Subject: Driverless carts for bin supply, 600 a year

We run the parts supply inside customers' factories, with our own vehicles and our own fitters. Carrying steel bins by pallet truck ties up too many people. We want a low driverless cart that follows magnetic tape and has batteries that lift out. We expect to need 600 a year.

Each cart carries one bin of up to 500 kg. Its base is 600 x 400 mm and its centre of mass lies up to 250 mm above the deck. Bins slide on from the side, so the deck may be no higher than 260 mm. The cart may be 760 mm wide at most. It works in both directions and must turn on the spot within a 2.0 m circle.

Laden, it should run at 40 m/min and start on a 2% ramp. It should keep to the tape, and stop at a station, within 10 mm either way. The halls are dry, but their floors have humps and dips of up to 10 mm. People walk in the same lanes, so ISO 3691-4 applies. A cart that has stopped, even with no supply, must be movable by hand.

One charge must last an 8-hour shift. Our chargers give 24 V at 20 A. Batteries are changed by hand, if possible with the bin still on board, and no single lift may exceed 30 kg.

We pay for every repair. Our site workshops have hand tools and a 250 kg hoist that must be able to lift the whole cart. Wheels, motors and covers must come off without cutting or welding, and wearing parts should be common sizes.

We are aiming at about €9,000 per cart, batteries included. How and where it is made is up to you.

The designer's answer:

**What the bin and the floor ask**

I budget 170 kg for the empty cart. Adding up the pieces gives nearer 190 kg, so I size everything at 690 kg laden. Starting on the ramp takes 135 N for the 2%, 138 N for 0.2 m/s² and about 102 N of rolling drag at 1.5%. That is 375 N, or 19 N m at each of two 200 mm wheels.

The harder case is the safety stop. It needs about 800 N of grip per driven wheel, so at a friction of 0.6 each wheel must carry over 1,300 N. That decides the running gear.

**Keeping weight on the driven wheels under a 235 mm deck**

A single steered drive wheel is the first idea. With a 200 mm tyre under a frame that ends at 232 mm, only 32 mm remains for its turntable. Two wheels on one axle, steered by their difference in speed, need no turntable. With the axle 7 mm from the body's middle, the cart also turns almost about its own centre.

Bolted rigidly between casters, those wheels would hang free over a dip. Springs don't solve it: two springs of 1,400 N push with 2,800 N, and the empty cart weighs only 1,860 N, so they would lift it. I use a rocker on each side instead, with the drive wheel 225 mm behind its pivot and the front caster 343 mm ahead. The frame stands on the two pivots and two rear casters. With the load near the middle, the drive wheels take about 42% of the weight, empty or laden, which is some 1,400 N each when laden.

The rocker swings 3.1 degrees up and 3.5 down, enough for a 21 mm hump or a 24 mm dip under the drive wheels. A rubber buffer ends the travel one way, and a slot in the front bulkhead the other. The pivot lies 62 mm above the floor, so traction shifts only 62/568 = 0.11 of its force between wheel and caster.

**The drive**

Each side has a 24 V, 250 W brushless motor of 0.8 N m on a 40:1 planetary gearhead. At 88% efficiency that gives 28 N m against the 19 needed, and 75 rpm, or 0.785 m/s. Wheel, gearhead, motor, brake and encoder lie in one line. Each set ends 14 mm short of the centre line, so the width allows plain in-line units and no angle gear.

The gearhead's shaft only turns the axle. The wheel's load goes into two 6205 bearings in a turned aluminium housing. The wheel disc is dished over that housing, which leaves 20.5 mm between the tyre's middle and the outer bearing. With the bin forward a wheel carries about 1,780 N, so the 25 mm axle sees 36 N m, or 24 MPa. A side force at the full friction of 0.6 would raise that to 143 N m, or 93 MPa. Doubled for the notches at keyway and bearing seat, that stays below the 250 MPa or so that C45 lasts in rotating bending. The tyre is rubber bonded to the disc, and its mould is the only one I pay for.

With the bin forward, and in a stop, each pivot takes about 3.1 kN. The wheel forces act far outboard, so nearly all of this reaches the outer support, a 10 mm lug. The pivot tubes are bored and cut to length for stock flanged bushes, steel with a PTFE lining, so that none has to be turned for this cart. The load lies 13 mm outside the middle of the outer one, which therefore takes about 3.45 kN. On a 20 mm pin and 20 mm of length that is 8.6 MPa, where such bushes take about 140 in slow movement.

**Batteries beside a spine, bin ahead of them**

A shift at a mean 150 W takes 1,200 Wh. Two 12 V, 70 Ah lead-acid blocks in series hold 1,680 Wh. Lithium would be lighter, but the price points to a common block that any site can buy. One 24 V box would weigh 48 kg, so I make two of about 24 kg.

Side drawers would need rails and free space in the lane. Boxes lifted straight up need only a tray. Two tapered pins guide each box onto a floating plug, so lifting it also disconnects it. The pins stand unevenly: a box turned round rests on their tips, clear of the plug.

The boxes flank a 282 mm wide spine behind the axle. Ahead of them lies a full-width deck, 577 mm long and 680 wide. The bin sits there, so batteries can be changed with it on board. It stands between two rails welded across the deck, and a pin dropped into the deck at each side keeps it from sliding off. A pin needs no hinge, and once lifted out it leaves the deck flat for the bin to slide over.

**A frame without dies**

At 600 a year, pressed or cast frames don't pay for their tools. I use laser-cut S355 plates that slot into each other and locate themselves for welding, with 30 mm square tube for bearers, rails and bumper supports. Two 6 mm spine plates run under the deck. Over the motors only 74 mm of their height remains. With the whole load there, each plate sees 398 N m, or 73 MPa of S355's 355.

The 3 mm deck bears on the spine plates, tubes and bulkheads. Doubling it would add about 12 kg on the hoist. Four eyes in the spine plates take the shackles once the end covers are off.

**Stopping, and moving a dead cart**

Because it runs both ways, each end has a tape sensor, a safety scanner and a contact bumper. A marker sensor counts stations. The spring-applied brakes hold 2 N m at the motor, or 80 N m at the wheel. I reckon with 2.2 m/s² and a delay of 0.15 s: from 0.785 m/s the cart stops in 118 + 140 = 258 mm, inside a scanner field of 450 mm.

A blue button frees the brakes while it is held. With no supply, a 10 mm socket turns a nut behind each tyre and draws the brake's hand lever.

**Cables, assembly and repair**

The harness runs in a tray above the motors. The drive cables sag to a cleat next to the pivot, where the swing hardly moves them. Each end cover has one keyed plug for all its leads.

The frame is welded, reamed for the pivots and coated. The rockers are built on the bench, raised from below and pinned. Casters, bumpers, electrics, covers and batteries follow.

For repair, an end cover lifts after four screws, and two more free its plug. A drive wheel slides off outward after two, with the body raised. A motor can't come out in place, because only 28 mm separates the two drives. The battery boxes are lifted out to reach the spine's screws, the main cover comes off (six screws), the drive's cables are freed, the pin is drawn and the rocker is lowered. That is the price of the in-line drive.

**Check against the brief**

- Load of 500 kg: met for frame, pivots and axles by the sums above, once the bin is in place. While it slides on, one side may carry nearly all of it, and the 3 mm deck runs 59 mm past the bearers there. With all the weight on its edge, a bare 400 mm strip of deck would see 4,905 x 59 / (400 x 3²/6) = 482 MPa, and yield. How far skirt, rails and bulkheads relieve it must be worked out, and the edge given a bearer if they don't suffice. Deck, bearers and rockers are then to be tested with a full bin.
- Bin position: met. With its centre 175 mm ahead of the axle, about 750 N m holds the tail down against some 590 in the hardest stop, at 2.6 m/s². Against the rear edge of the wide deck, 86 mm ahead, the margin is much larger. With the bin pushed right to the front, such a stop would lift the tail. Two rails across the deck therefore hold it 30 mm ahead of that rear edge, so that its rim leaves the battery boxes free, with a drop-in pin at each side. With 3 mm of play there, 750 + 4,905 x 0.056 = 1,025 N m keeps the tail down. The sums for axle and pivot take the bin at 175 mm ahead, and so err on the safe side. The cart doesn't sense a missing pin, so for now the loader must check both before the start; a switch at each socket that blocks it has still to be designed. How hard a full bin may strike the far pin is to be tested.
- Deck height: met, 235 mm. The battery handles and their plates reach 253 mm, so a load over the full length would need a riser.
- Width: met, 686 mm over the screw heads.
- Turning circle: met, 1.74 m over the bumpers. Turning laden from rest is to be tested, since swinging the casters may take the motors' full 56 N m peak.
- 40 m/min and the 2% ramp: met, with 47 m/min and 28 N m.
- 10 mm tracking and stopping: to be tested.
- Humps and dips of 10 mm: wheel contact is met for those across the lane, also where the casters stand on humps while the drive wheels are in a dip. That asks for 20 mm, and a drop of 2 degrees would give only 14. The front bulkhead's slots let the rockers drop 3.5 degrees, for 14 x 3.5/2 = 24.5 mm, so that worn tyres still reach down. The caster pads then rise to 170 mm, and the lowest lead above them lies at 177. A hump under one side twists the frame, and that is to be tested. Clearance is missed: with the wheels in dips and a hump between them, 20 - 10 - 10 = 0 mm remains under the frame. Its underside and the skirts must be raised.
- 8 hours: 71% of nominal capacity, to be tested with aged batteries. The 150 W is an estimate, to be worked out for the buyer's routes; how many such discharges a block lasts must come from its maker's data.
- 24 V, 20 A chargers: met on board, with the socket's own plug and its pilot contacts on the charger's lead. One such plug comes with each cart, and the charging circuit is fused at 25 A. Missed for boxes charged off the cart: they need a stand that joins two in series, and its plugs, its fuse and a guard against pairing a full box with an empty one have to be worked out.
- Hand lifts: met, about 24 kg, with the bin still on board.
- Hoist: met, about 190 kg.
- Pushing by hand: both releases are there; the force is to be tested.
- Repairs without cutting or welding: met.
- Wearing parts in common sizes: met for bearings, pivot bushes, casters, drives and batteries; missed for the tyre on its disc, which is made for this cart. Stock wheels aren't dished over the bearing housing, so I ask the buyer: would exchange wheels do?
- ISO 3691-4: to be assessed. The stop relies on a friction of about 0.6. The bumper alone stops the cart only from the 0.3 m/s of manual driving. A single stop button on the nose would be 1.6 m away from someone at the tail, so a second one stands there, wired in series with it.
- €9,000: not costed. Lead-acid blocks, stock gearmotors and casters, and a frame without dies serve it.

**Open points**

The model that follows doesn't have the charging stand, the pin switches or the raised underside yet. They must be designed, the deck's edge worked out, and the buyer's answer on wheels be in, before release. So must the costing and the assessment to ISO 3691-4.

design.py (build123d, millimetres) builds the pieces and their assembly, and ends with product, the parts list, where each made piece names the folder of its shop programs. Its other words: bodies: what moves as one, the first standing still; joins: how the copies of a body hold; joints: a tree, each at 0 in the pose drawn; stops: copies that meet at the end of a range; couples: gears, screws, belts and cables; rolls: how it runs on the floor; cables: drawn only; order: each copy with the way it comes from, and how far; show: about six seconds of the product at work; along: threaded on before the wire is fixed; carries: the load of its use; yearly: how many are made in a year; spec: the ratings, loads, sizes and flows of such a product; drives: what moves each axis; tools: tool points with their payload. Part 1 of 4:

FILE: design.py
"""Low tape-guided AGV for 500 kg: two drive wheels on rockers, four casters, two lift-out battery boxes.

The origin lies on the floor under the drive axle; the nose points to -x, and the left side is -y.
Pieces of the nose and the tail are drawn as for the tail, with x counted from the middle of the body.
"""
from math import cos, inf, radians, sin, tan

from build123d import *


# ---------------------------------------------------------------- Outside
HALF_WIDTH = 340
SKIRT_Z = 20
DECK_Z, DECK_T = 235, 3
MID_X = 7                                   # middle of the body, behind the axle
SEAM = 1
END_EDGE, END_FLAT, END_RUN = 471, 146, 125
END_Z, END_T, END_SLOPE, END_LIP = 245, 2, 32, 12
CREASE = END_EDGE + END_FLAT
END_FACE = CREASE + END_RUN
BROW_Z = END_Z - END_RUN * tan(radians(END_SLOPE))
END_HALF = HALF_WIDTH - END_T
DECK_FRONT, DECK_REAR = MID_X - END_EDGE + SEAM, MID_X + END_EDGE - SEAM
BAY_X = 114                                 # where the battery bays begin
SPINE_HALF = 141
SPINE_FLANGE_X, SPINE_FLANGE_H = (176, 406), 30
ARCH_R, ARCH_TOP = 103, 209
SKIRT_SCREW = (-141, 32)                    # x, z
SPINE_SCREW_X, SPINE_SCREW_Z = (196, 386), 213
CHEEK_SCREW_X, CHEEK_SCREW_Z = 502, (88, 190)
SILL_SCREW_X, SILL_SCREW_Z = (130, 295, 460), 43
RATING_AT, RATING_SIZE, RATING_T, RATING_INSET = (561, 201), (102, 62), 1, 6

# The bin stands between two rails across the wide deck; a pin dropped in at each side keeps it from sliding off
BIN_BASE, BIN_GAP, BIN_PLAY = (400, 600), 30, 3
BIN_X = BAY_X - BIN_GAP - BIN_BASE[0] / 2
BIN_RAIL, BIN_RAIL_L, BIN_RAIL_LEAD = (10, 15), 660, (6, 30)
BIN_PIN_D, BIN_PIN_L, BIN_PIN_HEAD, BIN_PIN_HOLE = 16, 26, (24, 25), 16.5
BIN_PIN_Y = BIN_BASE[1] / 2 + BIN_PLAY + BIN_PIN_HEAD[0] / 2
PIN_SOCKET_D, PIN_SOCKET_L = 25, 24

# Controls: distance down the slope, and y in the end's own frame
PANEL_HOLE, PANEL_THREAD = 22.3, 22         # IEC 60947-5-1 panel hole, M22 x 1
BUTTON_S = 30
BUTTON_Y = {"stop": -245, "key": -190, "halt": -140, "start": -90, "reset": -40,
            "release": 280}                 # lets the brakes go while it is held
DISPLAY_S, DISPLAY_SIZE, DISPLAY_WINDOW, DISPLAY_STUDS = 99, (72, 248), (56, 220), (44, 234)
HORN_S, HORN_Y, HORN_PITCH = 119, 283, 34
SERVICE_S, ISOLATOR_Y, CHARGE_Y, PENDANT_Y = 90, -295, -235, -175
SERVICE_HOLE, SERVICE_PITCH, SERVICE_DEPTH = 37, 56, 30
TAIL_STOP_AT = (75, 200)                    # the second stop button, on the tail's slope
ANTENNA_AT, M12_HOLE = (75, 200), 12.5                                  # on the nose's slope

# Clearance holes, and the holes that clinch nuts and standoffs are pressed into
CLEAR = {3: 3.4, 4: 4.5, 5: 5.5, 6: 6.6, 10: 11}
CLINCH_HOLE = {4: 5.4, 5: 6.4}
STANDOFF_HOLE, RIVET_D, RIVET_HOLE = 4.2, 3, 3.2
RIVET_NUT_HOLE = {5: 7, 6: 9}
COVER_HOLE = 6.6                            # for M5, with room for the frame's scatter
COVER_NUT_HEAD = (10, 0.8)                  # the boss that a skirt or cheek springs over and is screwed to
EDGE_BREAK = 0.3                            # brushed on the plates that a hand meets and the tumbler can't take
SHOULDER_D, SHOULDER_HOLE = 6, 8            # the spine's flanges are too stiff to be drawn in: shoulder screws keep them down

# ---------------------------------------------------------------- Frame
FRAME_TOP = DECK_Z - DECK_T
SPINE_T, BULKHEAD_T, THICK_T, FLOOR_T = 6, 5, 10, 4
COVER_PLAY = 1                              # a side, between frame and covers, for both coats and the welds' pull
SPINE_OUT = SPINE_HALF - DECK_T - COVER_PLAY
SPINE_IN, SPINE_Y = SPINE_OUT - SPINE_T, SPINE_OUT - SPINE_T / 2
FRAME_HALF, END_WALL_HALF = HALF_WIDTH - DECK_T - COVER_PLAY, END_HALF - COVER_PLAY
SLOT_PLAY, SLOT_Z = 0.5, 202                # spine plates and bulkheads are slotted into each other at this height
WINDOW_R = 12
END_WALL_IN = END_EDGE + 2 * END_T
END_WALL_OUT = END_WALL_IN + BULKHEAD_T
FRONT_X, REAR_X = MID_X - END_WALL_IN, MID_X + END_WALL_IN
MID_WALL_X = (-190, -185)
BAY_WALL_X = (BAY_X - BULKHEAD_T, BAY_X)
HORN_TOP_END, HORN_END = 535, 585           # the spine plates run on under the end covers
LIFT_EYE, LIFT_EYE_D = (510, 205), 22       # x, z; four shackles lift the vehicle once its end covers are off
MOTOR_ARCH_HALF, MOTOR_ARCH_Z = 54, 158
TRUNK_HALF, TRUNK_SILL, TRUNK_HEAD, END_SILL, END_HEAD = 105, 168, 212, 149, 184
TRIM_LENGTH, TRIM_T, TRIM_LEG = 190, 1.5, 3.5
CLEAT_Y, CLEAT_SIZE, CLEAT_PITCH, CLEAT_WINDOW = 62, (44, 110, 15), 34, (100, 20)
TUBE, TUBE_WALL, TUBE_R = 30, 2, 3
BEARER_Y, CROSS_BEARER_X = 266, (MID_WALL_X[1] + BAY_WALL_X[0]) / 2
RAIL_END_X = -112
FLOOR_Z = 21
FLOOR_TOP = FLOOR_Z + FLOOR_T
TAB_LENGTH, TAB_T, TAB_Z = 34, 3, (70, 208)      # no thicker than its rivet nuts grip
CABLE_TRAY_T, CABLE_TRAY_H = 2, 22
GROMMET_HOLE, GROMMET_Z = 18, 38
LOOM_Z, LOOM_BODY, LOOM_PITCH, JACK_PITCH = 212, (22, 90, 20), 116, 94      # the connector of an end cover's leads
LOOM_FLANGE, LOOM_SHROUD, LOOM_EAR, LOOM_HOOD = 4, 14, 6, 26

# ---------------------------------------------------------------- Casters and sensors
CASTER_X, CASTER_Y, CASTER_H, CASTER_TRAIL = 575, 241, 135, 38
CASTER_WHEEL_D, CASTER_WHEEL_W, CASTER_CROWN = 100, 38, 5      # a crowned tread scrubs little as it swivels
CASTER_PLATE, CASTER_HOLES, CASTER_PLATE_T = (135, 110), (105, 80), 6       # standard 105 x 80 caster plate
CASTER_DECK_END, CASTER_DECK_Y = 650, (SPINE_IN - 6, CASTER_Y + 60)
BUMPER_Z, BUMPER_LENGTH, RAIL_LENGTH, BUMPER_SCREW_Y = 39, 656, 626, (-290, -100, 100, 290)
BUMPER_RAIL, BUMPER_WALL, BUMPER_MOUTH, BUMPER_H = (12, 26), 2, 14, 60
RAIL_LEG, RAIL_LEG_T = 24, 3                # lies on the beam
RAIL_X = END_FACE - END_T - BUMPER_RAIL[0]
BEAM_X, BEAM_TOP = RAIL_X - TUBE / 2, BUMPER_Z + TUBE / 2
BUMPER_CABLE_Y = 322                        # beyond the end of rail and beam
BRACKET_T, BRACKET_X, BRACKET_HALF, BRACKET_TOP, BRACKET_SCREW_X = 3, 655, 150, 140, 676
TAPE_SIZE, TAPE_Z, TAPE_PITCH, TAPE_HOLE_Z = (17, 178, 50), 30, 150, 43
SCANNER_SIZE, SCANNER_OPTICS, SCANNER_Z, SCANNER_HOLES, SCANNER_HOLE_Z = (80, 80, 95), 40, 62, (60, 20), 59
SLIT_X, SLIT_Z = 688, (60, 100)             # the scanner looks out between bumper and cover, through 180 degrees
EDGE_PLUG_AT, EDGE_PLUG_L = (70, 112), 16   # y, z on the sensor bracket
MARKER_Y, MARKER_Z, MARKER_SIZE, MARKER_PITCH, MARKER_GAP = -90, 26, (21, 54, 36), 36, 4
MARKER_AXIS, MARKER_CABLE_HOLE = MARKER_Z + MARKER_SIZE[2] / 2, 8

# ---------------------------------------------------------------- Drive; stations along the axle count from the centre line
WHEEL_D, WHEEL_W, DISC_D = 200, 50, 170
AXLE_Z = WHEEL_D / 2
WHEEL_OUT = 334
WHEEL_IN = WHEEL_OUT - WHEEL_W
CAP_D, CAP_RECESS, CAP_T, CAP_PITCH = 32, 33, 4, 15
DISH_D, DISH_DEPTH = 150, 18
HUB_IN, HUB_OUT = WHEEL_IN + DISH_DEPTH, WHEEL_OUT - CAP_T
AXLE_D, BEARING_D, BEARING_W = 25, 52, 15   # bearing 6205-2RS
WHEEL_SPACER, BEARING_SPACER, SPACER_D = 6, 11, 32
OUTER_BEARING = HUB_IN - WHEEL_SPACER - BEARING_W
INNER_BEARING = OUTER_BEARING - BEARING_SPACER - BEARING_W
AXLE_END = HUB_OUT - 0.5                    # the end plate bears on the hub
WHEEL_KEY, WHEEL_KEY_SEAT, WHEEL_KEYWAY = (8, 7, 22), 4, 15.8       # DIN 6885 A 8 x 7
WHEEL_KEY_AT = (HUB_IN + HUB_OUT) / 2 - 1
GEAR_FACE, GEAR_LENGTH, GEAR_D, GEAR_RATIO = 212, 88, 80, 40
GEAR_SPIGOT, GEAR_PCD, GEAR_SHAFT_D, GEAR_SHAFT = 60, 70, 20, 35    # 80 mm gearhead flange
GEAR_KEY, GEAR_KEYWAY = (6, 6, 22), 12.8    # DIN 6885 A 6 x 6
# The gearhead lines itself up by its shaft, in a socket 20 E8, before its screws are drawn; its spigot stands free in the housing.
SOCKET_BORE, SPIGOT_SEAT = GEAR_SHAFT_D + 0.05, GEAR_SPIGOT + 0.3
SOCKET_AT, SOCKET_D, SOCKET_DEPTH, SOCKET_RELIEF = GEAR_FACE + 5, 36, 33, (26.5, 4)
HOUSING_D, HOUSING_PLAY, HOUSING_LIP, HOUSING_LIP_D = 90, 0.04, 4, 45
HOUSING_END = OUTER_BEARING + BEARING_W + HOUSING_LIP
FLANGE_D, FLANGE_T, FLANGE_PCD, FLANGE_SCREWS = 118, 10, 104, 6
CLIP_GROOVE_D, CLIP_GROOVE_W, CLIP_T = 55, 2.15, 2                  # DIN 472 52 x 2
GEAR_SCREW_GRIP, COUNTERBORE = 40, 11
MOTOR_FACE, MOTOR_LENGTH, MOTOR_SPIGOT, MOTOR_PCD, MOTOR_FLANGE = GEAR_FACE - GEAR_LENGTH, 64, 70, 90, 8
MOTOR_SHAFT_D, MOTOR_TAIL_D = 14, 8
BRAKE_FACE, BRAKE_LENGTH, BRAKE_D, BRAKE_PCD = MOTOR_FACE - MOTOR_LENGTH, 28, 75, 64
ENCODER_FACE, ENCODER_LENGTH, ENCODER_D, ENCODER_PCD = BRAKE_FACE - BRAKE_LENGTH, 18, 38, 46
RELEASE_R, RELEASE_ANGLE, RELEASE_BOSS = 110, 35, 10        # the brake's hand lever ends behind the tyre, where a socket wrench passes
RELEASE_AT = (RELEASE_R * cos(radians(RELEASE_ANGLE)), -RELEASE_R * sin(radians(RELEASE_ANGLE)))
RELEASE_Y, RELEASE_ROD_L, RELEASE_SLACK = BRAKE_FACE - BRAKE_LENGTH / 2, 240, 1
OUTLET_R = 50                               # cable outlets of motor, brake and encoder

# ---------------------------------------------------------------- Rockers
# The pivot lies ahead of the middle of the wide deck: with the load there, the tail stays down in a safety stop.
# The pivot lies low: traction moves only 0.11 of its force between drive wheel and caster.
PIVOT_X, PIVOT_Z, PIN_D, PIN_PLAY, PIN_NOSE = -225, 62, 20, 0.05, (13, 7)
PIVOT_TUBE_D, PIVOT_TUBE_WALL = 35, 7
BUSH_D, BUSH_L, BUSH_FLANGE, BUSH_PRESS, END_FLOAT = 23, 20, (30, 1.5), 0.06, 0.75      # stock flanged bush 20 x 23 x 21.5
BUSH_BORE = PIN_D + 0.05                    # as supplied; pressing in closes it to the pin's nominal size
PIVOT_TUBE_Y = SPINE_OUT + END_FLOAT + BUSH_FLANGE[1]
LUG_Y = BEARER_Y + TUBE / 2
PIVOT_TUBE_L = LUG_Y - END_FLOAT - BUSH_FLANGE[1] - PIVOT_TUBE_Y
LUG_OUT = LUG_Y + THICK_T
LUG_R, LUG_TAB, LUG_TAB_Z = 26, 20, (70, 160)               # two tabs place the lug in the middle bulkhead
KEEPER, KEEPER_T, KEEPER_PITCH, KEEPER_RISE, KEEPER_PLAY = (48, 20), 5, 30, 16, 0.15     # the plate that locks the pin
PIN_IN, PIN_OUT = SPINE_IN - PIN_NOSE[1] - 1, LUG_OUT + 11
ARM_R, ARM_EYE_R, ARM_EAR_R = 65, 30, 12
ARM_TOP, ARM_NECK_X = CASTER_H + 8, -160    # its top edge runs level from here forward, through the middle bulkhead
ROCKER_SECTION, ROCKER_WALL, ROCKER_R, ROCKER_X = (30, 50), 3, 4, (-488, -68)
ARM_Y = CASTER_Y + ROCKER_SECTION[0] / 2
PAD_TONGUE, PAD_NECK, PAD_END = 44, 88, 150                 # the tongue's width, and where it begins and ends behind the swivel
ARM_RISE, ARM_DROOP = 3.1, 3.5                # the drive wheel follows a hump of 21 mm and a dip of 24 between the casters
ROCKER_PLAY, SADDLE_Z = 5, ARM_TOP + 3.5    # the slot's end holds the rocker within reach of the pin's nose
DROOP_STOP_Z = (PIVOT_Z + (CASTER_H + THICK_T - PIVOT_Z) / cos(radians(ARM_DROOP))
                + (PIVOT_X - FRONT_X + BULKHEAD_T) * tan(radians(ARM_DROOP)))
SIDE_FLOOR_OUT = CASTER_Y - PAD_TONGUE / 2 - ROCKER_PLAY
SIDE_FLOOR_END = PIVOT_X - PIVOT_TUBE_D / 2 - ROCKER_PLAY
BUFFER_D, BUFFER_H = 25, 25

# ---------------------------------------------------------------- Battery boxes; +y of a box is its outer side
BOX_X, BOX_Y, BOX_SIZE, BOX_T = 291, 244, (338, 184, 181), 1.5
TRAY_Z, TRAY_T, TRAY_LIP, TRAY_PLAY = SKIRT_Z + TUBE, 3, 28, 1
BOX_Z = TRAY_Z + TRAY_T
HOOD_SIDE, HOOD_END, BASE_SIDE, HOOD_PLAY = 160, 26, 32, 0.3        # the walls are free, and spring
HOOD_SCREW_Y, HOOD_SCREW_DROP = 55, 16
BATTERY_SIZE, LEDGE = (278, 175, 175), (10.5, 19)                   # EN 50342-2 size LB3, with hold-down ledges
POST_X, POST_Y, POST_D, POST_H, POST_TAPER = 109, -60, (19.5, 17.9), 18, 1 / 9      # EN 50342-2 taper posts, plus and minus
LID_STEP, POST_CLAMP_D, POST_CLAMP_REACH = (55, 20), 32, (42, 24)
CLAMP_T, CLAMP_W, CLAMP_STUD_X = 2, 30, 156
PLUG_AT, PLUG_PITCH, PLUG_NOSE, PLUG_WINDOW = (152, -53), 50, (12, 26), (14, 28)
PLUG_FLOAT, PLUG_MOUNT_HOLE, PLUG_MOUNT_H = 2, 9, 8                 # the plug floats on two rubber mounts
# Two steel pins catch the box 9.5 mm off its place, centre it above lips and plug, and take its side loads.
# Turned round, it stands on their tips, 35 mm above the plug.
GUIDES, GUIDE_D, GUIDE_HOLE, GUIDE_SHANK, GUIDE_H, GUIDE_TIP = ((150, 26), (-150, -52)), 20, 21, 28, 53, 2
GUIDE_SCREW_HOLE, GUIDE_THREAD, GUIDE_DRILL = 6.2, 11, 14
HANDLE_X, HANDLE_PLATE, HANDLE_T = 80, (42, 125), 1.5
HANDLE_RIVETS = (28, 24, 2, 5)              # pitch across and along, and the counts
BAIL_D, BAIL_REACH, BAIL_HALF, BAIL_R, GRIP_D, GRIP_L = 7, 50, 58, 8, 16, 96

# ---------------------------------------------------------------- Electrics
PLATE_X, PLATE_HALF, PLATE_T, PILLAR_H = (-460, -222), 120, 2, 12
PLATE_Z = FLOOR_TOP + PILLAR_H
PLATE_TOP = PLATE_Z + PLATE_T
PILLARS = [(x, y) for x in (-445, -237) for y in (-111, 111)]
BOARD_X, BOARD_SIZE, BOARD_R, BOARD_T, STANDOFF_H = -405, (100, 190), 3, 1.6, 10
BOARD_Z = PLATE_Z + STANDOFF_H
BOARD_HOLES = [(x, y) for x in (-40, 40) for y in (-88, 88)] + [(-28, 0), (28, 0)]
HEADER_ROW, HEADER_PITCH = 40, 18
JST = {"XH": (2.5, 4.9, 5.8, 7), "PH": (2, 3.9, 4.5, 6)}            # pin pitch, length beyond the end pins, width, height
HEADER_WALL, HEADER_FLOOR = 0.8, 2
FRONT_HEADERS = ("left driver", "marker", "service", "front scanner", "front tape", "start", "halt", "key", "right driver")
REAR_HEADERS = ("supply", "interlock", "pendant", "rear tape", "rear scanner", "display", "horn", "radio", "safety")
HEADERS = {name: (side * HEADER_ROW, (k - len(row) // 2) * HEADER_PITCH)
           for side, row in ((-1, FRONT_HEADERS), (1, REAR_HEADERS)) for k, name in enumerate(row)}
# Headers that take the same plug have the same pin-out, so that a swapped lead puts 24 V on no data line, output or 3.3 V pin.
BUS_HEADER, SIGNAL_HEADER, SERVICE_HEADER = ("XH", 4), ("XH", 5), ("PH", 4)     # series and poles
BUS_LEADS = ("left driver", "right driver", "front tape", "rear tape", "display", "radio", "pendant", "supply")
SIGNAL_LEADS = [name for name in HEADERS if name not in (*BUS_LEADS, "service")]
PLUG_H = 10
DIN_X, DIN_HALF, DIN_W, DIN_H, DIN_T, DIN_SCREW_Y = -298, 104, 35, 7.5, 1, (-95, 0, 95)     # IEC 60715 TH 35 x 7.5
DIN_TOP = PLATE_TOP + DIN_H
MODULES = {"terminals": (-85, 36, 84, 46), "fuses": (-52, 28, 84, 56), "converter": (-19, 35, 90, 56),
           "radio": (14, 28, 90, 66), "brakes": (41, 22, 90, 70), "relay": (77, 45, 99, 92)}    # y, width, length, height
DRIVER_AT, DRIVER_SIZE, DRIVER_HOLES = (-340, 177), (140, 70, 36), (154, 40)
POWER_PARTS = {"fuse": (385, -90), "contactor": (285, -90), "bus": (200, -72), "charge fuse": (385, 10), "charge relay": (285, 10), "precharge": (200, 10)}
POWER_PITCH, FOOT_T = 52, 3

BASE = (Align.CENTER, Align.CENTER, Align.MIN)
HANGING = (Align.CENTER, Align.CENTER, Align.MAX)
SIDES = (-1, 1)


# ================================================================ Sketches and features that many pieces share
def outline(corners, plane=Plane.XY):
    """A polygon; a third number at a corner is its radius."""
    with BuildSketch() as sketch:
        Polygon(*[c[:2] for c in corners], align=None)
        for x, y, radius in [c for c in corners if len(c) == 3]:
            fillet(sketch.vertices().sort_by_distance((x, y, 0))[0], radius)
    face = sketch.face()
    return plane * Sketch([face if face.normal_at().Z > 0 else -face])


def folded(skin, t, plane):
    """The section of a folded sheet: one skin runs through the points, the metal lies to its left, and the inside radius is t."""
    ways = [(Vector(b) - Vector(a)).normalized() for a, b in zip(skin, skin[1:])]
    near, far = [], []
    for point, before, after in zip(skin, ways[:1] + ways, ways + ways[-1:]):
        other = Vector(point) + Vector(0, 0, 1).cross(before + after) * (t / (1 + before.dot(after)))
        turn = before.cross(after).Z
        radii = [(), ()] if abs(turn) < 1e-6 else [(2 * t,), (t,)] if turn > 0 else [(t,), (2 * t,)]
        near.append((*point, *radii[0]))
        far.append((other.X, other.Y, *radii[1]))
    return outline(near + far[::-1], plane)


def window(u, v, radius=WINDOW_R):
    """Takes a rounded window out of the open sketch, between two values each way."""
    with Locations((sum(u) / 2, sum(v) / 2)):
        RectangleRounded(abs(u[1] - u[0]), abs(v[1] - v[0]), radius, mode=Mode.SUBTRACT)


def notch(u, v):
    with Locations((sum(u) / 2, sum(v) / 2)):
        Rectangle(abs(u[1] - u[0]), abs(v[1] - v[0]), mode=Mode.SUBTRACT)


def circles(places, d):
    with Locations(*places):
        Circle(d / 2, mode=Mode.SUBTRACT)


def drill(places, d, depth):
    """Holes into the open part, down the z of each place."""
    with Locations(*places):
        Cylinder(d / 2, depth, align=HANGING, mode=Mode.SUBTRACT)


def barrel(d, z0, z1, mode=Mode.ADD):
    with Locations((0, 0, z0)):
        Cylinder(d / 2, z1 - z0, align=BASE, mode=mode)


def block(x, y, z, mode=Mode.ADD):
    with Locations((sum(x) / 2, sum(y) / 2, sum(z) / 2)):
        Box(abs(x[1] - x[0]), abs(y[1] - y[0]), abs(z[1] - z[0]), mode=mode)


def break_edges(skins, below=inf):
    """Breaks the outlines and windows of the open part's two skins; round holes stay as they are cut."""
    rims = [edge for face in skins for wire in face.wires() if len(wire.edges()) > 1 for edge in wire.edges()]
    chamfer([edge for edge in rims if rims.count(edge) == 1 and edge.bounding_box().max.Z < below], EDGE_BREAK)


def two_faces(plate):
    return plate.faces().sort_by(SortBy.AREA)[-2:]


def folded_faces(sheet, t):
    """Both skins of a folded sheet: its folds, and the panels that they run into."""
    folds = sheet.faces().filter_by(GeomType.CYLINDER).filter_by(lambda face: round(face.radius / t, 3) in (1, 2))
    roots = folds.edges().filter_by(GeomType.LINE)
    return [face for face in sheet.faces() if any(edge in roots for edge in face.edges())]


def about(size, centre=0):
    return (centre - size / 2, centre + size / 2)


def grid(pitch_x, pitch_y, centre=(0, 0)):
    return [(x, y) for x in about(pitch_x, centre[0]) for y in about(pitch_y, centre[1])]


def ring(pcd, count, start=0):
    return [(pcd / 2 * cos(radians(start + 360 * k / count)), pcd / 2 * sin(radians(start + 360 * k / count))) for k in range(count)]


def facing(origin, z_dir, x_dir=None):
    """A place whose z points along z_dir."""
    return Plane(origin, x_dir or ((0, 0, 1) if z_dir[2] == 0 else (1, 0, 0)), z_dir).location


def on_slope(s, y, height=0):
    """A place on the sloping face of an end cover: x runs down the slope, z out of it."""
    return Location((CREASE, y, END_Z), (0, END_SLOPE, 0)) * Pos(s, 0, height)


def turned(corners):
    """Half the section of a round piece, from (diameter, z)."""
    return outline([(d / 2, z) for d, z in corners], Plane.XZ)


# ================================================================ Frame
def make_spine_plate(brushed=True):
    """Runs the whole length; the gearmotor rises into its arch, and the bulkheads drop into its slots."""
    horn_z, deck_top = END_Z - END_T, CASTER_H + THICK_T
    half = [(END_WALL_OUT, SKIRT_Z), (END_WALL_OUT, deck_top), (HORN_END, deck_top), (HORN_END, deck_top + 8), (HORN_TOP_END, horn_z, 10),
            (END_WALL_OUT, horn_z), (END_WALL_OUT, FRAME_TOP)]
    with BuildPart() as plate:
        with BuildSketch(Plane.XZ):
            add(outline([(MID_X + c[0], *c[1:]) for c in half] + [(MID_X - c[0], *c[1:]) for c in half[::-1]]))
            for wall in (MID_WALL_X, BAY_WALL_X, (REAR_X, REAR_X + BULKHEAD_T), (FRONT_X - BULKHEAD_T, FRONT_X)):
                notch(about(BULKHEAD_T + SLOT_PLAY, sum(wall) / 2), (SLOT_Z, END_Z))
            window(about(2 * MOTOR_ARCH_HALF), (-MOTOR_ARCH_Z, MOTOR_ARCH_Z), 25)
            window((0, RELEASE_AT[0] + 10), (0, AXLE_Z + RELEASE_AT[1] + 26), 8)     # brake release rod
            notch((SPINE_FLANGE_X[0] - DECK_T, SPINE_FLANGE_X[1] + DECK_T), (FRAME_TOP - DECK_T / 2, DECK_Z))        # clears the deck's fold
            window((-258, -202), (PIVOT_Z + LUG_R, 124))     # motor cables
            window((-420, -285), (76, 176))                  # driver supply and signals
            for x in ((190, 280), (302, 392)):
                window(x, (84, 184))
            for x in ((126, 172), (410, 456)):               # bay vents
                window(x, (192, 220), 4)
            circles([(PIVOT_X, PIVOT_Z)], PIN_D)
            circles([(MID_X + s * LIFT_EYE[0], LIFT_EYE[1]) for s in SIDES], LIFT_EYE_D)
            circles([(BOX_X + s * PLUG_AT[0], GROMMET_Z) for s in SIDES], GROMMET_HOLE)
            circles([(x, SPINE_SCREW_Z) for x in SPINE_SCREW_X], 5)
        extrude(amount=SPINE_T / 2, both=True)
        if brushed:
            break_edges(two_faces(plate))
    return plate.part


def bulkhead_blank(half, top):
    """The outline of a bulkhead, with its slots for the spine plates and corners that clear the covers' folds."""
    with BuildSketch() as blank:
        add(outline([(-half, SKIRT_Z), (half, SKIRT_Z), (half, top, 8), (-half, top, 8)]))
        for side in SIDES:
            notch(about(SPINE_T + SLOT_PLAY, side * SPINE_Y), (0, SLOT_Z))
    return blank.sketch


def make_end_bulkhead(brushed=True):
    with BuildPart() as plate:
        with BuildSketch(Plane.YZ):
            add(bulkhead_blank(END_WALL_HALF, END_Z - END_T))
            window(about(2 * TRUNK_HALF), (END_SILL, END_HEAD), 8)
            window(about(LOOM_BODY[1] + 2), about(LOOM_BODY[0] + 2, LOOM_Z), 2)
            circles([(y, LOOM_Z) for y in about(LOOM_PITCH)], 4)
        extrude(amount=BULKHEAD_T)
        if brushed:
            break_edges(two_faces(plate))
    return plate.part


def make_front_bulkhead(brushed=True):
    """The rockers rise into its slots, whose ends stop them."""
    with BuildPart() as plate:
        add(make_end_bulkhead(brushed=False))
        with BuildSketch(Plane.YZ):
            with Locations(*[(side * CASTER_Y, 0) for side in SIDES]):
                RectangleRounded(PAD_TONGUE + 2 * ROCKER_PLAY, 2 * DROOP_STOP_Z, 3)
        extrude(amount=BULKHEAD_T, mode=Mode.SUBTRACT)
        if brushed:
            break_edges(two_faces(plate))
    return plate.part


def make_middle_bulkhead(brushed=True):
    with BuildPart() as plate:
        with BuildSketch(Plane.YZ):
            add(bulkhead_blank(FRAME_HALF, FRAME_TOP))
            window(about(2 * TRUNK_HALF), (TRUNK_SILL, TRUNK_HEAD), 4)
            for side in SIDES:
                window(about(CLEAT_WINDOW[0], side * CLEAT_Y), about(CLEAT_WINDOW[1], AXLE_Z), 4)       # motor cables
                circles([(side * CLEAT_Y, z) for z in about(CLEAT_PITCH, AXLE_Z)], 4)
                window((side * (ARM_Y - ROCKER_SECTION[0] - ROCKER_PLAY), side * (ARM_Y + THICK_T + ROCKER_PLAY)), (0, SADDLE_Z), 4)      # rocker
                for z in LUG_TAB_Z:
                    notch(about(THICK_T + SLOT_PLAY, side * (LUG_Y + THICK_T / 2)), about(LUG_TAB + SLOT_PLAY, z))
                notch(about(TUBE + SLOT_PLAY, side * BEARER_Y), (FRAME_TOP - TUBE, DECK_Z))
                notch((side * (FRAME_HALF - TUBE - SLOT_PLAY), side * HALF_WIDTH), (0, SKIRT_Z + TUBE))
            circles([(y, MARKER_AXIS) for y in about(MARKER_PITCH, MARKER_Y)], 4)
            circles([(0, MARKER_AXIS)], MARKER_CABLE_HOLE)
        extrude(amount=BULKHEAD_T)
        if brushed:
            break_edges(two_faces(plate))
    return plate.part


def make_bay_bulkhead(brushed=True):
    with BuildPart() as plate:
        with BuildSketch(Plane.YZ):
            add(bulkhead_blank(FRAME_HALF, FRAME_TOP))
            window(about(2 * TRUNK_HALF), (TRUNK_SILL, TRUNK_HEAD), 4)
            window(about(2 * TRUNK_HALF), (66, 146))
        extrude(amount=BULKHEAD_T)
        if brushed:
            break_edges(two_faces(plate))
    return plate.part


def make_caster_deck():
    """Takes one rear caster; welded to the end bulkhead and under the spine plate."""
    inner, outer = CASTER_DECK_Y
    with BuildPart() as plate:
        with BuildSketch():
            add(outline([(END_WALL_OUT, inner), (HORN_END + 6, inner, 10), (CASTER_DECK_END, CASTER_Y - CASTER_PLATE[1] / 2, 15),
                         (CASTER_DECK_END, outer, 15), (END_WALL_OUT, outer)]))
            circles(grid(*CASTER_HOLES, (CASTER_X, CASTER_Y)), 10)
        extrude(amount=THICK_T)
    return plate.part


def square_tube(start, end, screws=(), size=5):
    """Square tube along x, with holes for rivet nuts in its +y wall at (x, z)."""
    with BuildPart() as tube:
        with BuildSketch(Plane.YZ.offset(start)):
            RectangleRounded(TUBE, TUBE, TUBE_R)
            RectangleRounded(TUBE - 2 * TUBE_WALL, TUBE - 2 * TUBE_WALL, TUBE_R - TUBE_WALL, mode=Mode.SUBTRACT)
        extrude(amount=end - start)
        if screws:
            drill([facing((x, TUBE / 2, z), (0, 1, 0)) for x, z in screws], RIVET_NUT_HOLE[size], TUBE / 2)
    return tube.part


TUBE_Z = SKIRT_Z + TUBE / 2


def make_deck_bearer():
    """The rocker's buffer hangs under it, over the axle."""
    return square_tube(FRONT_X, BAY_WALL_X[0], [(0, 0)], 6)


def make_cross_bearer():
    return square_tube(*about(2 * SPINE_IN))


def make_left_rail():
    with BuildPart() as rail:
        mirror(make_right_rail(), Plane.XZ)
    return rail.part


def make_right_rail():
    return square_tube(FRONT_X, RAIL_END_X, [(SKIRT_SCREW[0], SKIRT_SCREW[1] - TUBE_Z)])


def make_left_sill():
    with BuildPart() as sill:
        mirror(make_right_sill(), Plane.XZ)
    return sill.part


def make_right_sill():
    return square_tube(BAY_X, REAR_X, [(x, SILL_SCREW_Z - TUBE_Z) for x in SILL_SCREW_X])


def make_bumper_strut():
    """In line with a spine plate; it carries the sensor bracket too."""
    return square_tube(END_WALL_OUT, BEAM_X - TUBE / 2, [(BRACKET_SCREW_X, 0)])


def make_bumper_beam():
    """Takes the bumper's screws and its knocks, so that the end cover lifts off by itself."""
    return square_tube(*about(RAIL_LENGTH), [(y, 0) for y in BUMPER_SCREW_Y])


def floor_plate(x, y, threads):
    """A floor; its corners are cut off to clear the bulkheads' welds."""
    with BuildPart() as plate:
        with BuildSketch() as blank:
            with Locations((sum(x) / 2, sum(y) / 2)):
                Rectangle(x[1] - x[0], y[1] - y[0])
            chamfer(blank.vertices(), 6)
            for d, places in threads.items():
                circles(places, d)
        extrude(amount=FLOOR_T)
    return plate.part


POWER_SCREWS = [(x, y) for x, centre in POWER_PARTS.values() for y in about(POWER_PITCH, centre)]


def make_front_floor():
    return floor_plate((FRONT_X, MID_WALL_X[0]), about(2 * SPINE_IN), {4: PILLARS})


def make_side_floor():
    """Ends short of the pivot tube, which rises into place from below."""
    return floor_plate((FRONT_X, SIDE_FLOOR_END), (SPINE_OUT, SIDE_FLOOR_OUT), {4: grid(*DRIVER_HOLES, DRIVER_AT)})


def make_spine_floor():
    return floor_plate((BAY_X, REAR_X), about(2 * SPINE_IN), {4: POWER_SCREWS})


def make_cable_tray():
    """Keeps the harness off the swinging motors."""
    half = TRUNK_HALF
    with BuildPart() as tray:
        extrude(folded([(-half, CABLE_TRAY_H), (-half, 0), (half, 0), (half, CABLE_TRAY_H)], CABLE_TRAY_T, Plane.YZ.offset(MID_WALL_X[1])),
                amount=BAY_WALL_X[0] - MID_WALL_X[1])
        with BuildSketch():
            with Locations(((MID_WALL_X[1] + BAY_WALL_X[0]) / 2, 0)):
                with GridLocations(110, 44, 3, 4):           # for cable ties
                    SlotOverall(24, 6)
        extrude(amount=CABLE_TRAY_T, mode=Mode.SUBTRACT)
    return tray.part


def make_cover_tab():
    with BuildPart() as tab:
        with BuildSketch(Plane.XZ):
            tip = END_WALL_OUT + TAB_LENGTH
            add(outline([(END_WALL_OUT, TAB_Z[0]), (tip, TAB_Z[0], 6), (tip, TAB_Z[1], 6), (END_WALL_OUT, TAB_Z[1])]))
            circles([(CHEEK_SCREW_X, z) for z in CHEEK_SCREW_Z], RIVET_NUT_HOLE[5])
        extrude(amount=TAB_T / 2, both=True)
    return tab.part


def make_pivot_lug():
    """Stands on the front of the middle bulkhead, and laps the outside of the deck bearer."""
    root, top, low = MID_WALL_X[0], FRAME_TOP - THICK_T, PIVOT_Z - LUG_R
    with BuildPart() as lug:
        with BuildSketch(Plane.XZ):
            add(outline([(root, low), (PIVOT_X - LUG_R, low, LUG_R), (PIVOT_X - LUG_R, top), (root, top)]))
            with Locations(*[(root + BULKHEAD_T / 2, z) for z in LUG_TAB_Z]):
                Rectangle(BULKHEAD_T, LUG_TAB)
            circles([(PIVOT_X, PIVOT_Z)], PIN_D)
            circles([(x, PIVOT_Z + KEEPER_RISE) for x in about(KEEPER_PITCH, PIVOT_X)], 6)
        extrude(amount=THICK_T / 2, both=True)
    return lug.part


def make_battery_tray(brushed=True):
    """Carries the guide pins and the floating plug; four lips stiffen it, and two arms reach over to the spine plate."""
    end = BOX_SIZE[0] / 2 + TRAY_PLAY + TRAY_T
    outer, inner, spine = HALF_WIDTH - BOX_Y, -BOX_SIZE[1] / 2 - TRAY_PLAY - TRAY_T, SPINE_OUT - BOX_Y
    bend, inner_lip, end_lip = 2 * TRAY_T, 110, 70
    with BuildPart() as tray:
        with BuildSketch():
            with Locations((0, (outer - bend + spine) / 2)):
                Rectangle(2 * (end - bend), outer - bend - spine)
            notch(about(2 * (inner_lip + TRAY_T + 1)), (spine, inner + bend + TRAY_T))
            for side in SIDES:
                notch((side * (end - bend - TRAY_T), side * end), about(2 * (end_lip + TRAY_T + 1)))
            window((-115, 115), (-55, 60))
        extrude(amount=TRAY_T)
        extrude(folded([(outer - 12, 0), (outer, 0), (outer, TRAY_LIP)], TRAY_T, Plane.YZ), amount=end - bend, both=True)
        extrude(folded([(inner, TRAY_LIP), (inner, 0), (inner + 12, 0)], TRAY_T, Plane.YZ), amount=inner_lip, both=True)
        extrude(folded([(end - 12, 0), (end, 0), (end, TRAY_LIP)], TRAY_T, Plane.XZ), amount=end_lip, both=True)
        extrude(folded([(-end, TRAY_LIP), (-end, 0), (12 - end, 0)], TRAY_T, Plane.XZ), amount=end_lip, both=True)
        with BuildSketch():
            with Locations(PLUG_AT):
                RectangleRounded(*[size + 2 * PLUG_FLOAT for size in PLUG_NOSE], 1.5)
            with Locations(*GUIDES):
                Circle(GUIDE_SCREW_HOLE / 2)
        extrude(amount=TRAY_T, mode=Mode.SUBTRACT)
        drill([(PLUG_AT[0], y, TRAY_T) for y in about(PLUG_PITCH, PLUG_AT[1])], 4, TRAY_T)
        if brushed:
            break_edges(folded_faces(tray, TRAY_T))
    return tray.part


GUIDE_SKIN = [(GUIDE_TIP, GUIDE_H), (GUIDE_D, GUIDE_SHANK), (GUIDE_D, 0)]


def make_guide_pin():
    with BuildPart() as pin:
        revolve(turned([(0, GUIDE_H), *GUIDE_SKIN, (0, 0)]), Axis.Z)
        barrel(6, 0, GUIDE_THREAD, Mode.SUBTRACT)
        barrel(5, 0, GUIDE_DRILL, Mode.SUBTRACT)
    return pin.part


# ================================================================ Covers
def make_main_cover(brushed=True):
    """Deck, skirts with the wheel arches, and the spine between the battery bays, from one sheet."""
    low = DECK_Z - SPINE_FLANGE_H
    with BuildPart() as cover:
        extrude(folded([(HALF_WIDTH, SKIRT_Z), (HALF_WIDTH, DECK_Z), (-HALF_WIDTH, DECK_Z), (-HALF_WIDTH, SKIRT_Z)], DECK_T, Plane.YZ.offset(DECK_FRONT)),
                amount=BAY_X - DECK_FRONT)
        with BuildSketch(Plane.XY.offset(FRAME_TOP)):
            with Locations(((BAY_X + DECK_REAR) / 2, 0)):
                Rectangle(DECK_REAR - BAY_X, 2 * SPINE_HALF)
            for side in SIDES:                               # bend reliefs
                notch((SPINE_FLANGE_X[0] - DECK_T, SPINE_FLANGE_X[1] + DECK_T), (side * (SPINE_HALF - 2.5 * DECK_T), side * SPINE_HALF))
        extrude(amount=DECK_T)
        extrude(folded([(SPINE_HALF, low), (SPINE_HALF, DECK_Z), (-SPINE_HALF, DECK_Z), (-SPINE_HALF, low)], DECK_T, Plane.YZ.offset(SPINE_FLANGE_X[0])),
                amount=SPINE_FLANGE_X[1] - SPINE_FLANGE_X[0])
        extrude(outline([(-ARCH_R, 0), (BAY_X, 0), (BAY_X, ARCH_TOP), (-ARCH_R, ARCH_TOP, ARCH_R)], Plane.XZ), amount=HALF_WIDTH, both=True, mode=Mode.SUBTRACT)
        if brushed:
            break_edges(folded_faces(cover, DECK_T))
        drill(COVER_SCREWS, COVER_HOLE, DECK_T)
        drill(SPINE_SCREWS, SHOULDER_HOLE, DECK_T)
        drill(BIN_PINS, BIN_PIN_HOLE, DECK_T)
    return cover.part


COVER_SCREWS = [facing((SKIRT_SCREW[0], s * HALF_WIDTH, SKIRT_SCREW[1]), (0, s, 0)) for s in SIDES]
SPINE_SCREWS = [facing((x, s * SPINE_HALF, SPINE_SCREW_Z), (0, s, 0)) for s in SIDES for x in SPINE_SCREW_X]
CHEEK_SCREWS = [facing((CHEEK_SCREW_X, s * HALF_WIDTH, z), (0, s, 0)) for s in SIDES for z in CHEEK_SCREW_Z]
END_SKIN = [(END_FACE, SLIT_Z[1]), (END_FACE, BROW_Z), (CREASE, END_Z), (END_EDGE, END_Z), (END_EDGE, END_Z - END_LIP)]
BIN_PINS = [Pos(BIN_X, s * BIN_PIN_Y, DECK_Z) for s in SIDES]
HORN_SCREWS = [on_slope(HORN_S, y) for y in about(HORN_PITCH, HORN_Y)]
DISPLAY_NUTS = [on_slope(s, y, -END_T) * Rot(180, 0, 0) for s, y in grid(*DISPLAY_STUDS, (DISPLAY_S, 0))]
SERVICE_SCREWS = [(s, y) for y in (ISOLATOR_Y, CHARGE_Y) for s in about(SERVICE_PITCH, SERVICE_S)]


def make_bin_rail():
    """Flat bar, welded on the deck. Its face to the bin lies at x = 0, and recedes at both ends to lead the bin in."""
    (width, height), half, (depth, run) = BIN_RAIL, BIN_RAIL_L / 2, BIN_RAIL_LEAD
    with BuildPart() as rail:
        extrude(outline([(width, -half), (width, half), (depth, half), (0, half - run), (0, run - half), (depth, -half)]), amount=height)
    return rail.part


def make_pin_socket():
    """Welded under the deck; it keeps the bin's pin upright."""
    return sleeve(BIN_PIN_HOLE, PIN_SOCKET_D, PIN_SOCKET_L)


def make_bin_pin():
    """Its head stands on the deck, at z = 0."""
    d, end, (head, height) = BIN_PIN_D, -BIN_PIN_L, BIN_PIN_HEAD
    with BuildPart() as pin:
        revolve(turned([(0, end), (d - 2, end), (d, end + 1), (d, 0), (head, 0), (head, height - 1), (head - 2, height), (0, height)]), Axis.Z)
    return pin.part


def end_wrapper():
    """Lip, top, slope and end face of nose and tail."""
    with BuildPart() as wrapper:
        extrude(folded(END_SKIN, END_T, Plane.XZ), amount=END_HALF, both=True)
    return wrapper.part


def make_nose_cover():
    with BuildPart() as cover:
        add(end_wrapper())
        drill([on_slope(BUTTON_S, y) for y in BUTTON_Y.values()], PANEL_HOLE, END_T)
        drill([on_slope(*ANTENNA_AT)], M12_HOLE, END_T)
    return cover.part


def make_tail_cover():
    with BuildPart() as cover:
        add(end_wrapper())
        with BuildSketch(Plane(on_slope(DISPLAY_S, 0))):
            RectangleRounded(*DISPLAY_WINDOW, 2)
        extrude(amount=-END_T, mode=Mode.SUBTRACT)
        drill([on_slope(s, y) for s, y in grid(*DISPLAY_STUDS, (DISPLAY_S, 0))] + HORN_SCREWS, CLEAR[4], END_T)
        drill([on_slope(SERVICE_S, y) for y in (ISOLATOR_Y, CHARGE_Y)], SERVICE_HOLE, END_T)
        drill([on_slope(s, y) for s, y in SERVICE_SCREWS], CLINCH_HOLE[4], END_T)
        drill([on_slope(SERVICE_S, PENDANT_Y), on_slope(*TAIL_STOP_AT)], PANEL_HOLE, END_T)
    return cover.part


RATING_RIVETS = grid(RATING_SIZE[0] - 2 * RATING_INSET, RATING_SIZE[1] - 2 * RATING_INSET, RATING_AT)


def make_end_cheek():
    """The scanner's slit runs round into it, and its toe is raised to clear a ramp"""
    toe = [(SLIT_X, SKIRT_Z), (END_FACE, SKIRT_Z + 8, 6), (END_FACE, SLIT_Z[0], 6), (SLIT_X, SLIT_Z[0], 6), (SLIT_X, SLIT_Z[1], 6)]
    with BuildPart() as cheek:
        with BuildSketch(Plane.XZ):
            add(outline([END_SKIN[0], *[(*corner, 2 * END_T) for corner in END_SKIN[1:4]], (END_EDGE, SKIRT_Z), *toe]))
            circles([(CHEEK_SCREW_X, z) for z in CHEEK_SCREW_Z], COVER_HOLE)
        extrude(amount=END_T / 2, both=True)
    return cheek.part


def make_rating_cheek():
    with BuildPart() as cheek:
        add(make_end_cheek())
        drill([facing((x, END_T / 2, z), (0, 1, 0)) for x, z in RATING_RIVETS], RIVET_HOLE, END_T)
    return cheek.part


def make_rating_plate():
    with BuildPart() as plate:
        with BuildSketch():
            RectangleRounded(*RATING_SIZE, 2)
            circles([(x - RATING_AT[0], z - RATING_AT[1]) for x, z in RATING_RIVETS], RIVET_HOLE)
        extrude(amount=RATING_T)
    return plate.part


def make_bay_skirt(brushed=True):
    with BuildPart() as skirt:
        with BuildSketch(Plane.XZ):
            with Locations(((BAY_X + DECK_REAR) / 2, TUBE_Z)):
                RectangleRounded(DECK_REAR - BAY_X, TUBE, 1)
            circles([(x, SILL_SCREW_Z) for x in SILL_SCREW_X], CLEAR[5])
        extrude(amount=END_T / 2, both=True)
        if brushed:
            break_edges(two_faces(skirt))
    return skirt.part


# ================================================================ Rockers
def make_swing_arm(brushed=True):
    """Drawn about the axle; bored for the bearing housing after welding. Its ear guides the brake's release rod."""
    pivot, (ear_x, ear_z) = (PIVOT_X, PIVOT_Z - AXLE_Z), RELEASE_AT
    front, low, high = PIVOT_X - ARM_EYE_R + 2, pivot[1] - ARM_EYE_R, ARM_TOP - AXLE_Z
    rim = lambda angle: (ARM_R * cos(radians(angle)), ARM_R * sin(radians(angle)))
    with BuildPart() as arm:
        with BuildSketch():
            Circle(ARM_R)
            add(outline([(front, low, ARM_EYE_R - 2), (ear_x + ARM_EAR_R, ear_z - ARM_EAR_R, 8), (ear_x + ARM_EAR_R, ear_z + ARM_EAR_R, 8),
                         rim(30), rim(100), (ARM_NECK_X, high), (front, high, 8)]))
            Circle(HOUSING_D / 2, mode=Mode.SUBTRACT)
            circles([pivot], PIVOT_TUBE_D + 0.3)
            circles([RELEASE_AT], CLEAR[6] + 1)
            circles(ring(FLANGE_PCD, FLANGE_SCREWS, 90), 6)
        extrude(amount=THICK_T / 2, both=True)
        if brushed:
            break_edges(two_faces(arm))
    return arm.part


def make_rocker_beam():
    """Lapped on the swing arm's inner face; it runs forward to the caster pad."""
    with BuildPart() as beam:
        with BuildSketch(Plane.YZ.offset(ROCKER_X[0])):
            RectangleRounded(*ROCKER_SECTION, ROCKER_R)
            RectangleRounded(*[size - 2 * ROCKER_WALL for size in ROCKER_SECTION], ROCKER_R - ROCKER_WALL, mode=Mode.SUBTRACT)
        extrude(amount=ROCKER_X[1] - ROCKER_X[0])
    return beam.part


def make_caster_pad():
    """Drawn about the swivel; its tongue lies on the rocker beam."""
    x, y = CASTER_PLATE[0] / 2, CASTER_PLATE[1] / 2
    half = [(-x, y, 10), (x, y, 10), (PAD_NECK, PAD_TONGUE / 2, 5), (PAD_END, PAD_TONGUE / 2, 5)]
    with BuildPart() as pad:
        with BuildSketch():
            add(outline(half + [(u, -v, r) for u, v, r in half[::-1]]))
            circles(grid(*CASTER_HOLES), 10)
        extrude(amount=THICK_T)
    return pad.part


def make_pivot_tube():
    """Reamed through for the bushes after welding; they run dry."""
    with BuildPart() as tube:
        with BuildSketch():
            Circle(PIVOT_TUBE_D / 2)
            Circle(BUSH_D / 2, mode=Mode.SUBTRACT)
        extrude(amount=PIVOT_TUBE_L)
        chamfer(tube.edges().filter_by(GeomType.CIRCLE).group_by(SortBy.RADIUS)[0], 1.5)     # clears the bend under a bush's flange
    return tube.part


BUSH_SKIN = [(BUSH_D + BUSH_PRESS - 1, -BUSH_L), (BUSH_D + BUSH_PRESS, 1 - BUSH_L), (BUSH_D + BUSH_PRESS, 0), (BUSH_FLANGE[0], 0),
             (BUSH_FLANGE[0], BUSH_FLANGE[1] - 0.3), (BUSH_FLANGE[0] - 0.6, BUSH_FLANGE[1])]


def make_pivot_bush():
    with BuildPart() as bush:
        revolve(turned([(BUSH_BORE, -BUSH_L), *BUSH_SKIN, (BUSH_BORE + 1, BUSH_FLANGE[1]), (BUSH_BORE, BUSH_FLANGE[1] - 0.5)]), Axis.Z)
    return bush.part


PIN_L, PIN_SLOT_AT = PIN_OUT - PIN_IN, LUG_OUT + KEEPER_T / 2 - PIN_IN
PIN_SLOT_W, PIN_SLOT_FLOOR = KEEPER_T + 2 * KEEPER_PLAY, KEEPER_RISE - KEEPER[1] / 2 - KEEPER_PLAY


def make_pivot_pin():
    """Its nose draws the rocker into line. The keeper lies in the cross slot, so that the pin neither walks nor turns."""
    d = PIN_D - PIN_PLAY
    with BuildPart() as pin:
        revolve(turned([(0, 0), (PIN_NOSE[0], 0), (d, PIN_NOSE[1]), (d, PIN_L - 1), (d - 2, PIN_L), (0, PIN_L)]), Axis.Z)
        block((PIN_SLOT_FLOOR, PIN_D), about(PIN_D), about(PIN_SLOT_W, PIN_SLOT_AT), Mode.SUBTRACT)
    return pin.part


KEEPER_HOLES = [(KEEPER_RISE, y) for y in about(KEEPER_PITCH)]


def make_pin_keeper():
    """Drawn about the pin's axis."""
    with BuildPart() as keeper:
        with BuildSketch():
            with Locations((KEEPER_RISE, 0)):
                RectangleRounded(KEEPER[1], KEEPER[0], 3)
            circles(KEEPER_HOLES, CLEAR[6])
        extrude(amount=KEEPER_T)
    return keeper.part


def make_buffer():
    with BuildPart() as buffer:
        barrel(BUFFER_D, -BUFFER_H, 0)
        barrel(6, 0, 8)
    return buffer.part


# ================================================================ Drive; z runs outward along the axle, x up
def make_bearing_housing():
    """Takes the gearhead's spigot and both bearings in one line, from its inner end."""
    length, flange = HOUSING_END - GEAR_FACE, ARM_Y + THICK_T - GEAR_FACE
    d, groove = HOUSING_D - HOUSING_PLAY, INNER_BEARING - GEAR_FACE
    with BuildPart() as housing:
        revolve(turned([(d - 2, 0), (d, 1), (d, flange), (FLANGE_D - 1, flange), (FLANGE_D, flange + 0.5), (FLANGE_D, flange + FLANGE_T - 0.5),
                        (FLANGE_D - 1, flange + FLANGE_T), (d, flange + FLANGE_T), (d, length - 1), (d - 2, length), *HOUSING_BORE[::-1]]), Axis.Z)
        barrel(CLIP_GROOVE_D, groove - CLIP_GROOVE_W, groove, Mode.SUBTRACT)
        drill([(x, y, length) for x, y in ring(GEAR_PCD, 4, 45)], CLEAR[6], length)
        drill([(x, y, length) for x, y in ring(GEAR_PCD, 4, 45)], COUNTERBORE, length - GEAR_SCREW_GRIP)
        drill([(x, y, flange + FLANGE_T) for x, y in ring(FLANGE_PCD, FLANGE_SCREWS)], CLEAR[6], FLANGE_T)
    return housing.part

HOUSING_BORE = [(SPIGOT_SEAT + 1, 0), (SPIGOT_SEAT, 0.5), (SPIGOT_SEAT, 4), (BEARING_D + 3, 4), (BEARING_D + 1, 5), (BEARING_D + 1, 34), (BEARING_D, 36),
                (BEARING_D, HOUSING_END - HOUSING_LIP - GEAR_FACE), (HOUSING_LIP_D, HOUSING_END - HOUSING_LIP - GEAR_FACE), (HOUSING_LIP_D, HOUSING_END - GEAR_FACE)]
AXLE_L, AXLE_SHOULDER = AXLE_END - SOCKET_AT, INNER_BEARING - SOCKET_AT
CAP_THREAD, CAP_DRILL = 13, 16
CAP_SCREWS = [(0, y) for y in about(CAP_PITCH)]


def make_axle():
    """Bearing seats 25 k6; the keyed socket for the gearhead's shaft is ground true to them."""
    with BuildPart() as axle:
        revolve(turned([(SOCKET_BORE + 1, 0), (SOCKET_D - 2, 0), (SOCKET_D, 1), (SOCKET_D, AXLE_SHOULDER - 2), (SPACER_D, AXLE_SHOULDER),
                        (AXLE_D, AXLE_SHOULDER), (AXLE_D, AXLE_L - 1), (AXLE_D - 2, AXLE_L), (0, AXLE_L), (0, SOCKET_DEPTH),
                        (SOCKET_BORE, SOCKET_DEPTH), (SOCKET_BORE, 0.5)]), Axis.Z)
        barrel(SOCKET_RELIEF[0], SOCKET_DEPTH - SOCKET_RELIEF[1], SOCKET_DEPTH, Mode.SUBTRACT)       # room for the broach's chips
        block((0, GEAR_KEYWAY), about(GEAR_KEY[0]), (0, SOCKET_DEPTH - 1), Mode.SUBTRACT)
        with BuildSketch(Plane((AXLE_D / 2 - WHEEL_KEY_SEAT, 0, WHEEL_KEY_AT - SOCKET_AT), (0, 0, 1), (1, 0, 0))):
            SlotOverall(WHEEL_KEY[2], WHEEL_KEY[0])
        extrude(amount=WHEEL_KEY[1], mode=Mode.SUBTRACT)
        drill([(x, y, AXLE_L) for x, y in CAP_SCREWS], 5, CAP_THREAD)
        drill([(x, y, AXLE_L) for x, y in CAP_SCREWS], 4.2, CAP_DRILL)
    return axle.part


SPACER_BORE = AXLE_D + 0.2


def make_bearing_spacer():
    return sleeve(SPACER_BORE, SPACER_D, BEARING_SPACER)


def make_wheel_spacer():
    return sleeve(SPACER_BORE, SPACER_D, WHEEL_SPACER)


def make_wheel_disc():
    """Flat and bright outside; dished inside, over the bearing housing."""
    with BuildPart() as disc:
        revolve(turned([(DISH_D + 2, 0), (DISC_D, 0), (DISC_D, WHEEL_W), (CAP_RECESS, WHEEL_W), (CAP_RECESS, WHEEL_W - CAP_T), (AXLE_D, WHEEL_W - CAP_T),
                        (AXLE_D, DISH_DEPTH + 0.5), (AXLE_D + 1, DISH_DEPTH), (DISH_D, DISH_DEPTH), (DISH_D, 1)]), Axis.Z)
        block((0, WHEEL_KEYWAY), about(WHEEL_KEY[0]), (DISH_DEPTH, WHEEL_W - CAP_T), Mode.SUBTRACT)
    return disc.part


def make_tyre():
    with BuildPart() as tyre:
        revolve(outline([(DISC_D / 2, 0), (WHEEL_D / 2, 0, 3), (WHEEL_D / 2, WHEEL_W, 3), (DISC_D / 2, WHEEL_W)], Plane.XZ), Axis.Z)
    return tyre.part


def make_wheel_cap():
    with BuildPart() as cap:
        Cylinder(CAP_D / 2, CAP_T, align=BASE)
        chamfer(cap.edges().sort_by(Axis.Z)[-1], 0.5)
        drill([(x, y, CAP_T) for x, y in CAP_SCREWS], CLEAR[5], CAP_T)
    return cap.part


def make_key(size):
    """Stands on z = 0, with its length along x."""
    with BuildPart() as key:
        with BuildSketch():
            SlotOverall(size[2], size[0])
        extrude(amount=size[1])
    return key.part


GEAR_ADAPTOR = 30


def make_gearhead():
    """Case of the planetary gearhead; z = 0 is its output face."""
    with BuildPart() as case:
        barrel(GEAR_D, GEAR_ADAPTOR - GEAR_LENGTH, 0)
        barrel(GEAR_SPIGOT - 0.02, 0, 3)
        with BuildSketch(Plane.XY.offset(-GEAR_LENGTH)):
            RectangleRounded(GEAR_D, GEAR_D, 6)
        extrude(amount=GEAR_ADAPTOR)
        barrel(MOTOR_SPIGOT, -GEAR_LENGTH, 4 - GEAR_LENGTH, Mode.SUBTRACT)
        barrel(24, -GEAR_LENGTH, -50, Mode.SUBTRACT)
        barrel(34.2, 5.95 - GEAR_LENGTH, -50, Mode.SUBTRACT)
        barrel(56.2, -50.2, -15.8, Mode.SUBTRACT)
        barrel(25.1, -16, 3, Mode.SUBTRACT)
        drill([(x, y, 0) for x, y in ring(GEAR_PCD, 4, 45)], 6, 13)
        drill([facing((x, y, -GEAR_LENGTH), (0, 0, -1)) for x, y in ring(MOTOR_PCD, 4, 45)], 5, 12)
    return case.part


def make_gearhead_output():
    """Planet carrier and output shaft, with its key."""
    with BuildPart() as output:
        barrel(56, -50, -16)
        barrel(25, -16, 4)
        barrel(GEAR_SHAFT_D - 0.02, 4, GEAR_SHAFT)
        chamfer(output.edges().filter_by(GeomType.CIRCLE).sort_by(Axis.Z)[-1], 1)
        barrel(12.2, -50, -30, Mode.SUBTRACT)
        with BuildSketch(Plane((GEAR_SHAFT_D / 2 - 3.5, 0, 9 + GEAR_KEY[2] / 2), (0, 0, 1), (1, 0, 0))):
            SlotOverall(GEAR_KEY[2], GEAR_KEY[0] - 0.02)
        extrude(amount=GEAR_KEY[1])
    return output.part


def make_gearhead_input():
    """Sun shaft, with the keyed hub for the motor's shaft."""
    with BuildPart() as sun:
        barrel(34, 6 - GEAR_LENGTH, -50.5)
        barrel(12, -50.5, -31)
        barrel(MOTOR_SHAFT_D, 6 - GEAR_LENGTH, 31 - GEAR_LENGTH, Mode.SUBTRACT)
        block((0, 9.3), about(5), (6 - GEAR_LENGTH, 31 - GEAR_LENGTH), Mode.SUBTRACT)
    return sun.part


MOTOR_OUTLETS = {"power": -24, "hall": -46}


def outlet(z, d, root):
    """A cable outlet on the open part, pointing along x."""
    with Locations(Location((root, 0, z), (0, 90, 0))):
        Cylinder(d / 2, OUTLET_R - root, align=BASE)
